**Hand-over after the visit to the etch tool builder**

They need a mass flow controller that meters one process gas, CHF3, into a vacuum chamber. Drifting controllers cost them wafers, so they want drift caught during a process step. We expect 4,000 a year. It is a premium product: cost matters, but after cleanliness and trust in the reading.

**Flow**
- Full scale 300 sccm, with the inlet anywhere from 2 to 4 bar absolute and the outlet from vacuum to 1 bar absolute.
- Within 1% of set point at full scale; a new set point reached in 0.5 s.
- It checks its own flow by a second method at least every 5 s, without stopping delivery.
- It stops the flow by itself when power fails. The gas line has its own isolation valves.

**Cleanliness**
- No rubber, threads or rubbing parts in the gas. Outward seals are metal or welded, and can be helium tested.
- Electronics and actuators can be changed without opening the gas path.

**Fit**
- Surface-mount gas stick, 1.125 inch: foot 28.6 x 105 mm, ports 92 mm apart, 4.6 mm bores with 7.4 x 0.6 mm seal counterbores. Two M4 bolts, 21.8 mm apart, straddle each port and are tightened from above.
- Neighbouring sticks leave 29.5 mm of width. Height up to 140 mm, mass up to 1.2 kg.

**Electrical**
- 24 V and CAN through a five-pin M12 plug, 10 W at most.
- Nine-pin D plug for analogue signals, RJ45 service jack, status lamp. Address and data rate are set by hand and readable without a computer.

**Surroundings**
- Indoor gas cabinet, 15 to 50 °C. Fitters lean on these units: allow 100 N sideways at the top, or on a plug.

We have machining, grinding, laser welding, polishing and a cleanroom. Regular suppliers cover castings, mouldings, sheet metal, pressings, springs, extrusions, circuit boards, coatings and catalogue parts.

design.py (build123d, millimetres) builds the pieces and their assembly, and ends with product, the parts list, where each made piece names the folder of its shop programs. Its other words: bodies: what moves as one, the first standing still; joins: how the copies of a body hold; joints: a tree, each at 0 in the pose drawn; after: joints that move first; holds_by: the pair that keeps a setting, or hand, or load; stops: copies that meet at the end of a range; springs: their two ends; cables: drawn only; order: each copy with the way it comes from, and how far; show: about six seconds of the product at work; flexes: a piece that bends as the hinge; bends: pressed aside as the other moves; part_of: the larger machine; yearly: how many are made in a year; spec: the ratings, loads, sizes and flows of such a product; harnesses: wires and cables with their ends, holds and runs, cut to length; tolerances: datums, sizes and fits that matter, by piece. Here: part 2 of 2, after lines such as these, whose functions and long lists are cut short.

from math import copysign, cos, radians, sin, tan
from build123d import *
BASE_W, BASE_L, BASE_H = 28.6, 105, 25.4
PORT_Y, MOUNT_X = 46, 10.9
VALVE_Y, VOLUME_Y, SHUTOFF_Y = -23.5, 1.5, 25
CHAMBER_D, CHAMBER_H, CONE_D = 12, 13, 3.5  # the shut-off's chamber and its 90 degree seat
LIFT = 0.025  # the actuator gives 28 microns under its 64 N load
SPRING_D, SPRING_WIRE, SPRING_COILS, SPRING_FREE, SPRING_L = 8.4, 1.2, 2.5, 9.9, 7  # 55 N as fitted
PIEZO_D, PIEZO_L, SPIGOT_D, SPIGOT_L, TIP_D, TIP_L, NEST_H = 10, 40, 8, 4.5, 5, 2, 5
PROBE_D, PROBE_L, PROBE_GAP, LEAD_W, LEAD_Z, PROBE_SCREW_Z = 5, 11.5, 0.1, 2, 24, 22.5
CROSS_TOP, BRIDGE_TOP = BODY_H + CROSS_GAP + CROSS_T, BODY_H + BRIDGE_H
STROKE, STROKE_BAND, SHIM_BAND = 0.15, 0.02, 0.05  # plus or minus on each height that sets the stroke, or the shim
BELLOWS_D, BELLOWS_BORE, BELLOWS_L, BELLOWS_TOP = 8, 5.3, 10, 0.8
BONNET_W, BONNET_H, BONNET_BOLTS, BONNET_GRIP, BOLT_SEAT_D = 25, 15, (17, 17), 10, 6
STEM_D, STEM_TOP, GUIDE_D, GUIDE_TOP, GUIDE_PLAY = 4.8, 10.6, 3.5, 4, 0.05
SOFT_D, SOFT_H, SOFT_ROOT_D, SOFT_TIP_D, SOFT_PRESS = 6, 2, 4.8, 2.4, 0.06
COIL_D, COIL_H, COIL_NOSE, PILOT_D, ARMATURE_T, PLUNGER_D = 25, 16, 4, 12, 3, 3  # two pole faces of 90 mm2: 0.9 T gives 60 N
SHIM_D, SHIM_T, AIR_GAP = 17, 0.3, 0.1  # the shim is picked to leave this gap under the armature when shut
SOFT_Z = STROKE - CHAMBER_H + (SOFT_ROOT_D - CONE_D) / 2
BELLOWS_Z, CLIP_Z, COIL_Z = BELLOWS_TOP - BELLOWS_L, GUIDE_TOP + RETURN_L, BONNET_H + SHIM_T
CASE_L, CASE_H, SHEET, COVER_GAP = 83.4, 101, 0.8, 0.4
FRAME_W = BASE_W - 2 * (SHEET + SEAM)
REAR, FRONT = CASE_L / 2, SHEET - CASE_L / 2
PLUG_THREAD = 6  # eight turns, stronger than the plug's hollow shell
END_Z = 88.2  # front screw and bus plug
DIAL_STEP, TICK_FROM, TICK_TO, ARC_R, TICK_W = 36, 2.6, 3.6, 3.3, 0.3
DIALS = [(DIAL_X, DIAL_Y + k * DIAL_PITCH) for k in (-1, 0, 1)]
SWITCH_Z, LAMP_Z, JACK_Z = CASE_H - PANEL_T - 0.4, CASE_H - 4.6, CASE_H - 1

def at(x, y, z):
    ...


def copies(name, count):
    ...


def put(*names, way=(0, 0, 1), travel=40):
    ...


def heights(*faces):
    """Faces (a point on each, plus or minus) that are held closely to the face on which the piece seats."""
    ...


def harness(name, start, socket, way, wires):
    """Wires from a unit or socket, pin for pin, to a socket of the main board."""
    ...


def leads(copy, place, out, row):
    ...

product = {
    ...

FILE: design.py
    "joints": [
        # the poppet hangs on its diaphragms and the stem is guided behind its bellows: nothing slides in the gas
        {"name": "control", "type": "slide", "on": "base", "moves": "poppet", "at": at(0, VALVE_Y, 0), "axis": [0, 0, 1], "range": [0, LIFT], "flexes": "Diaphragm-1"},
        {"name": "shutoff", "type": "slide", "on": "base", "moves": "stem", "at": at(0, SHUTOFF_Y, 0), "axis": [0, 0, -1], "range": [0, STROKE], "flexes": "Bellows-1"},
        *[{"name": name, "type": "hinge", "on": "base", "moves": f"rotor {k}", "at": at(*dial, SWITCH_Z), "axis": [0, 0, -1],
           "holds_by": [f"Code switch-{k}", f"Switch rotor-{k}"]} for k, name, dial in zip((1, 2, 3), ("tens", "units", "rate"), DIALS)],
    ],
    "stops": [
        {"joint": "control", "at": 0, "between": ["Poppet-1", "Base-1"]},
        {"joint": "shutoff", "at": 0, "between": ["Stem-1", "Bonnet-1"]},
        {"joint": "shutoff", "at": STROKE, "between": ["Soft seat-1", "Base-1"]},
    ],
    "bends": [["Diaphragm-2", "Poppet-1"]],
    "springs": [
        {"copy": "Closing spring-1", "from": ["poppet", at(0, VALVE_Y, CROSS_TOP)], "to": ["base", at(0, VALVE_Y, CROSS_TOP + SPRING_L)]},
        {"copy": "Return spring-1", "from": ["base", at(0, SHUTOFF_Y, GUIDE_TOP)], "to": ["stem", at(0, SHUTOFF_Y, CLIP_Z)]},
        {"copy": "Bellows-1", "from": ["stem", at(0, SHUTOFF_Y, BELLOWS_Z)], "to": ["base", at(0, SHUTOFF_Y, BELLOWS_TOP)]},
    ],
    "tolerances": {
        # the shut-off's stroke; each cone is cut with the face that it starts from, and its diameter there is held within 0.04
        "Base": heights(([0, SHUTOFF_Y + CONE_D, -CHAMBER_H], STROKE_BAND)),
        "Bonnet": heights(([STEM_D / 2, 0, BELLOWS_TOP], STROKE_BAND), ([0, -SHIM_D / 2, BONNET_H], SHIM_BAND)),
        "Stem": heights(([0, 0, SOFT_Z + SOFT_H], STROKE_BAND), ([0, 0, STEM_TOP], SHIM_BAND)),
        "Soft seat": heights(([0, 0, SOFT_H], STROKE_BAND)),
    },
    "harnesses": [
        harness("Bus", leads("Bus plug-1", (0, REAR - PLUG_THREAD, END_Z), [0, -1, 0], [1, 0, 0]), "J1", [35],
                [("DRAIN", "grey", 0), ("BUS_V", "red", 0.35), ("BUS_0V", "black", 0.35), ("CAN_H", "white", 0.05), ("CAN_L", "blue", 0.05)]),
        harness("Piezo", leads("Piezo stack-1", (PIEZO_D / 2, VALVE_Y, BRIDGE_TOP + 6), [1, 0, 0], [0, 1, 0]), "J4", [30, at(9, -17, 33), at(5, -12, 27)],
                [("PIEZO", "red", 0.02), ("GND", "black", 0.02)]),
        harness("Link", {"board": "Sensor board-1", "ref": "J1"}, "J5", [25],
                [("+3V3", "red", 0.02), ("SCL", "yellow", 0.01), ("SDA", "green", 0.01), ("GND", "black", 0.02)]),
        harness("Coil", leads("Solenoid-1", (0, SHUTOFF_Y - COIL_D / 2, COIL_Z + 10), [0, -1, 0], [1, 0, 0]), "J6", [20],
                [("COIL_A", "red", 0.58), ("COIL_B", "blue", 0.58)]),
        {"name": "Probe", "after": "Sensor board screw-1",
         "ends": {"a": leads("Position probe-1", (-PROBE_D / 2, VALVE_Y, LEAD_Z), [-1, 0, 0], [0, 0, 1]),
                  "b": {"board": "Sensor board-1", "ref": "J2", "by": "solder", "out": [0, 0, 1]}},
         "runs": [["a", 60, at(-10, VALVE_Y, 32), at(-10.5, -9, 41), "b"]],
         "cables": [{"kind": "coax", "d": 1.13, "from": "a", "to": "b", "cores": [["GAP", "1", "1", "white", 0.001], ["GUARD", "2", "2", "grey", 0.001]]}]},
    ],
    "order": [
        put("Base-1"), put("Valve seal-1", "Bonnet seal-1", "Transducer seal-1"),
        {"group": "control cartridge", "steps": [
            put("Poppet-1"), put("Diaphragm-1", way=(0, 0, -1)), put("Valve body-1"), put("Hub ring-1", "Rim ring-1", way=(0, 0, -1)),
            put("Diaphragm-2"), put("Hub ring-2", "Rim ring-2"), put("Crosshead-1")]},
        {"group": "shut-off cartridge", "steps": [
            put("Stem-1"), put("Bellows-1"), put("Bonnet-1"), put("Soft seat-1", way=(0, 0, -1)), put("Return spring-1"),
            put("Stem clip-1", way=(0, 1, 0))]},
        put("@control cartridge"), put("@shut-off cartridge"), put(*copies("Valve bolt", 4), *copies("Bonnet bolt", 4)),
        put("Pressure transducer-1"), put("Clamp plate-1"), put(*copies("Clamp bolt", 4)),
        # the gas path is now shut and leak tested; nothing that follows opens it
        put("Stroke shim-1"), put("Solenoid-1", "Solenoid plunger-1"), put("Solenoid screw-1", way=(1, 0, 0)), put("Solenoid screw-2", way=(-1, 0, 0)),
        put(*copies("Standoff", 2)), put("Thermistor-1"),
        put("Closing spring-1"), put("Bridge-1"), put(*copies("Bridge screw", 4)),
        put("Position probe-1"), put("Set screw-1", way=(1, 0, 0)), put("Piezo stack-1", "Piezo tip-1"), put("Set screw-2", way=(1, 0, 0)),
        put("Yoke-1", travel=70), put(*copies("Yoke screw", 2), travel=80), put("Adjusting screw-1"), put("Pinch screw-1", way=(1, 0, 0)),
        put("Sensor board-1", travel=70), put(*copies("Sensor board screw", 2), travel=70),
        {"group": "electronics", "steps": [
            put("Main board-1"), put(*copies("Code switch", 3), *copies("Switch rotor", 3), way=(-1, 0, 0)),
            put("Status LED-1", "Service jack-1", "D plug-1", way=(1, 0, 0)), put("Post screw-2", way=(1, 0, 0)), put("Plug nut-1", way=(-1, 0, 0))]},
        {"group": "head", "steps": [
            put("Frame-1"), put("Board post-1", way=(-1, 0, 0)), put("Top screw-1"),
            {"put": ["@electronics"], "path": [[0, 0, -4.1], [40, 0, 0]]}, put(*copies("Board screw", 2), "Post screw-1", way=(1, 0, 0))]},
        put("@head", travel=90), put(*copies("Foot screw", 2), travel=110), put("Bus plug-1", way=(0, 1, 0)),
        put("Cover-1", way=(0, -1, 0), travel=100), put("Cover screw-1", way=(0, -1, 0)),
        put("Cover screw-2", "Cover screw-3", way=(1, 0, 0)), put("Cover screw-4", "Cover screw-5", way=(-1, 0, 0)),
        put("End label-1", way=(0, -1, 0)), put("Top label-1"),
    ],
    "show": [
        {"move": {"tens": 2 * DIAL_STEP, "units": 7 * DIAL_STEP, "rate": 2 * DIAL_STEP}, "seconds": 2},
        {"light": True, "seconds": 0.5},
        {"move": {"control": LIFT}, "seconds": 1.3},
        {"move": {"shutoff": STROKE}, "seconds": 0.7},
        {"move": {"shutoff": 0}, "seconds": 0.7},
        {"move": {"control": 0}, "seconds": 0.8},
    ],
    "spec": {
        # 4 bar is the absolute inlet pressure: the seats bear all of it, the walls 3 bar
        "size": [BASE_W, BASE_L, BASE_H + CASE_H], "grams": 990, "volts": 24, "watts": 8, "bar": 4, "range_c": [15, 50], "meets": ["CHF3"],
        "mates": [["Base-1", "MFC down port", [0, 0, 0], [0, 0, -1]], ["Bus plug-1", "M12x1"]],
        "wetted": ["Base-1", "Valve body-1", "Bonnet-1", "Poppet-1", "Stem-1", "Soft seat-1", "Pressure transducer-1", "Transducer seal-1",
                   "Bellows-1", "Bonnet seal-1", "Diaphragm-1", "Hub ring-1", "Rim ring-1", "Valve seal-1"],
        # the gas, a hand on the plug, and a hand against the side
        "loads": [{"in": "Base-1", "bar": 4}, {"on": "Bus plug-1", "newtons": 100, "way": [0, -1, 0]},
                  {"on": "Frame-1", "newtons": 100, "way": [1, 0, 0], "at": at(-FRAME_W / 2, 0, CASE_H - 1)}],
        "flows": [{"of": "CHF3 gas", "bar": 4, "in": [0, PORT_Y, 1.5], "out": [0, -PORT_Y, 1.5],
                   "open": {"control": LIFT, "shutoff": 0}, "shut": {"control": 0, "shutoff": STROKE}}],
        # the motors are the stack, rated at full lift, and the solenoid, rated shut; the loads are those beyond the springs
        "work": [{"drive": "control", "by": "motor", "out": "control", "travel": LIFT, "newtons": 18, "rated": 200},
                 {"drive": "shutoff", "by": "motor", "out": "shutoff", "travel": STROKE, "newtons": 48, "rated": 60}],
    },
}
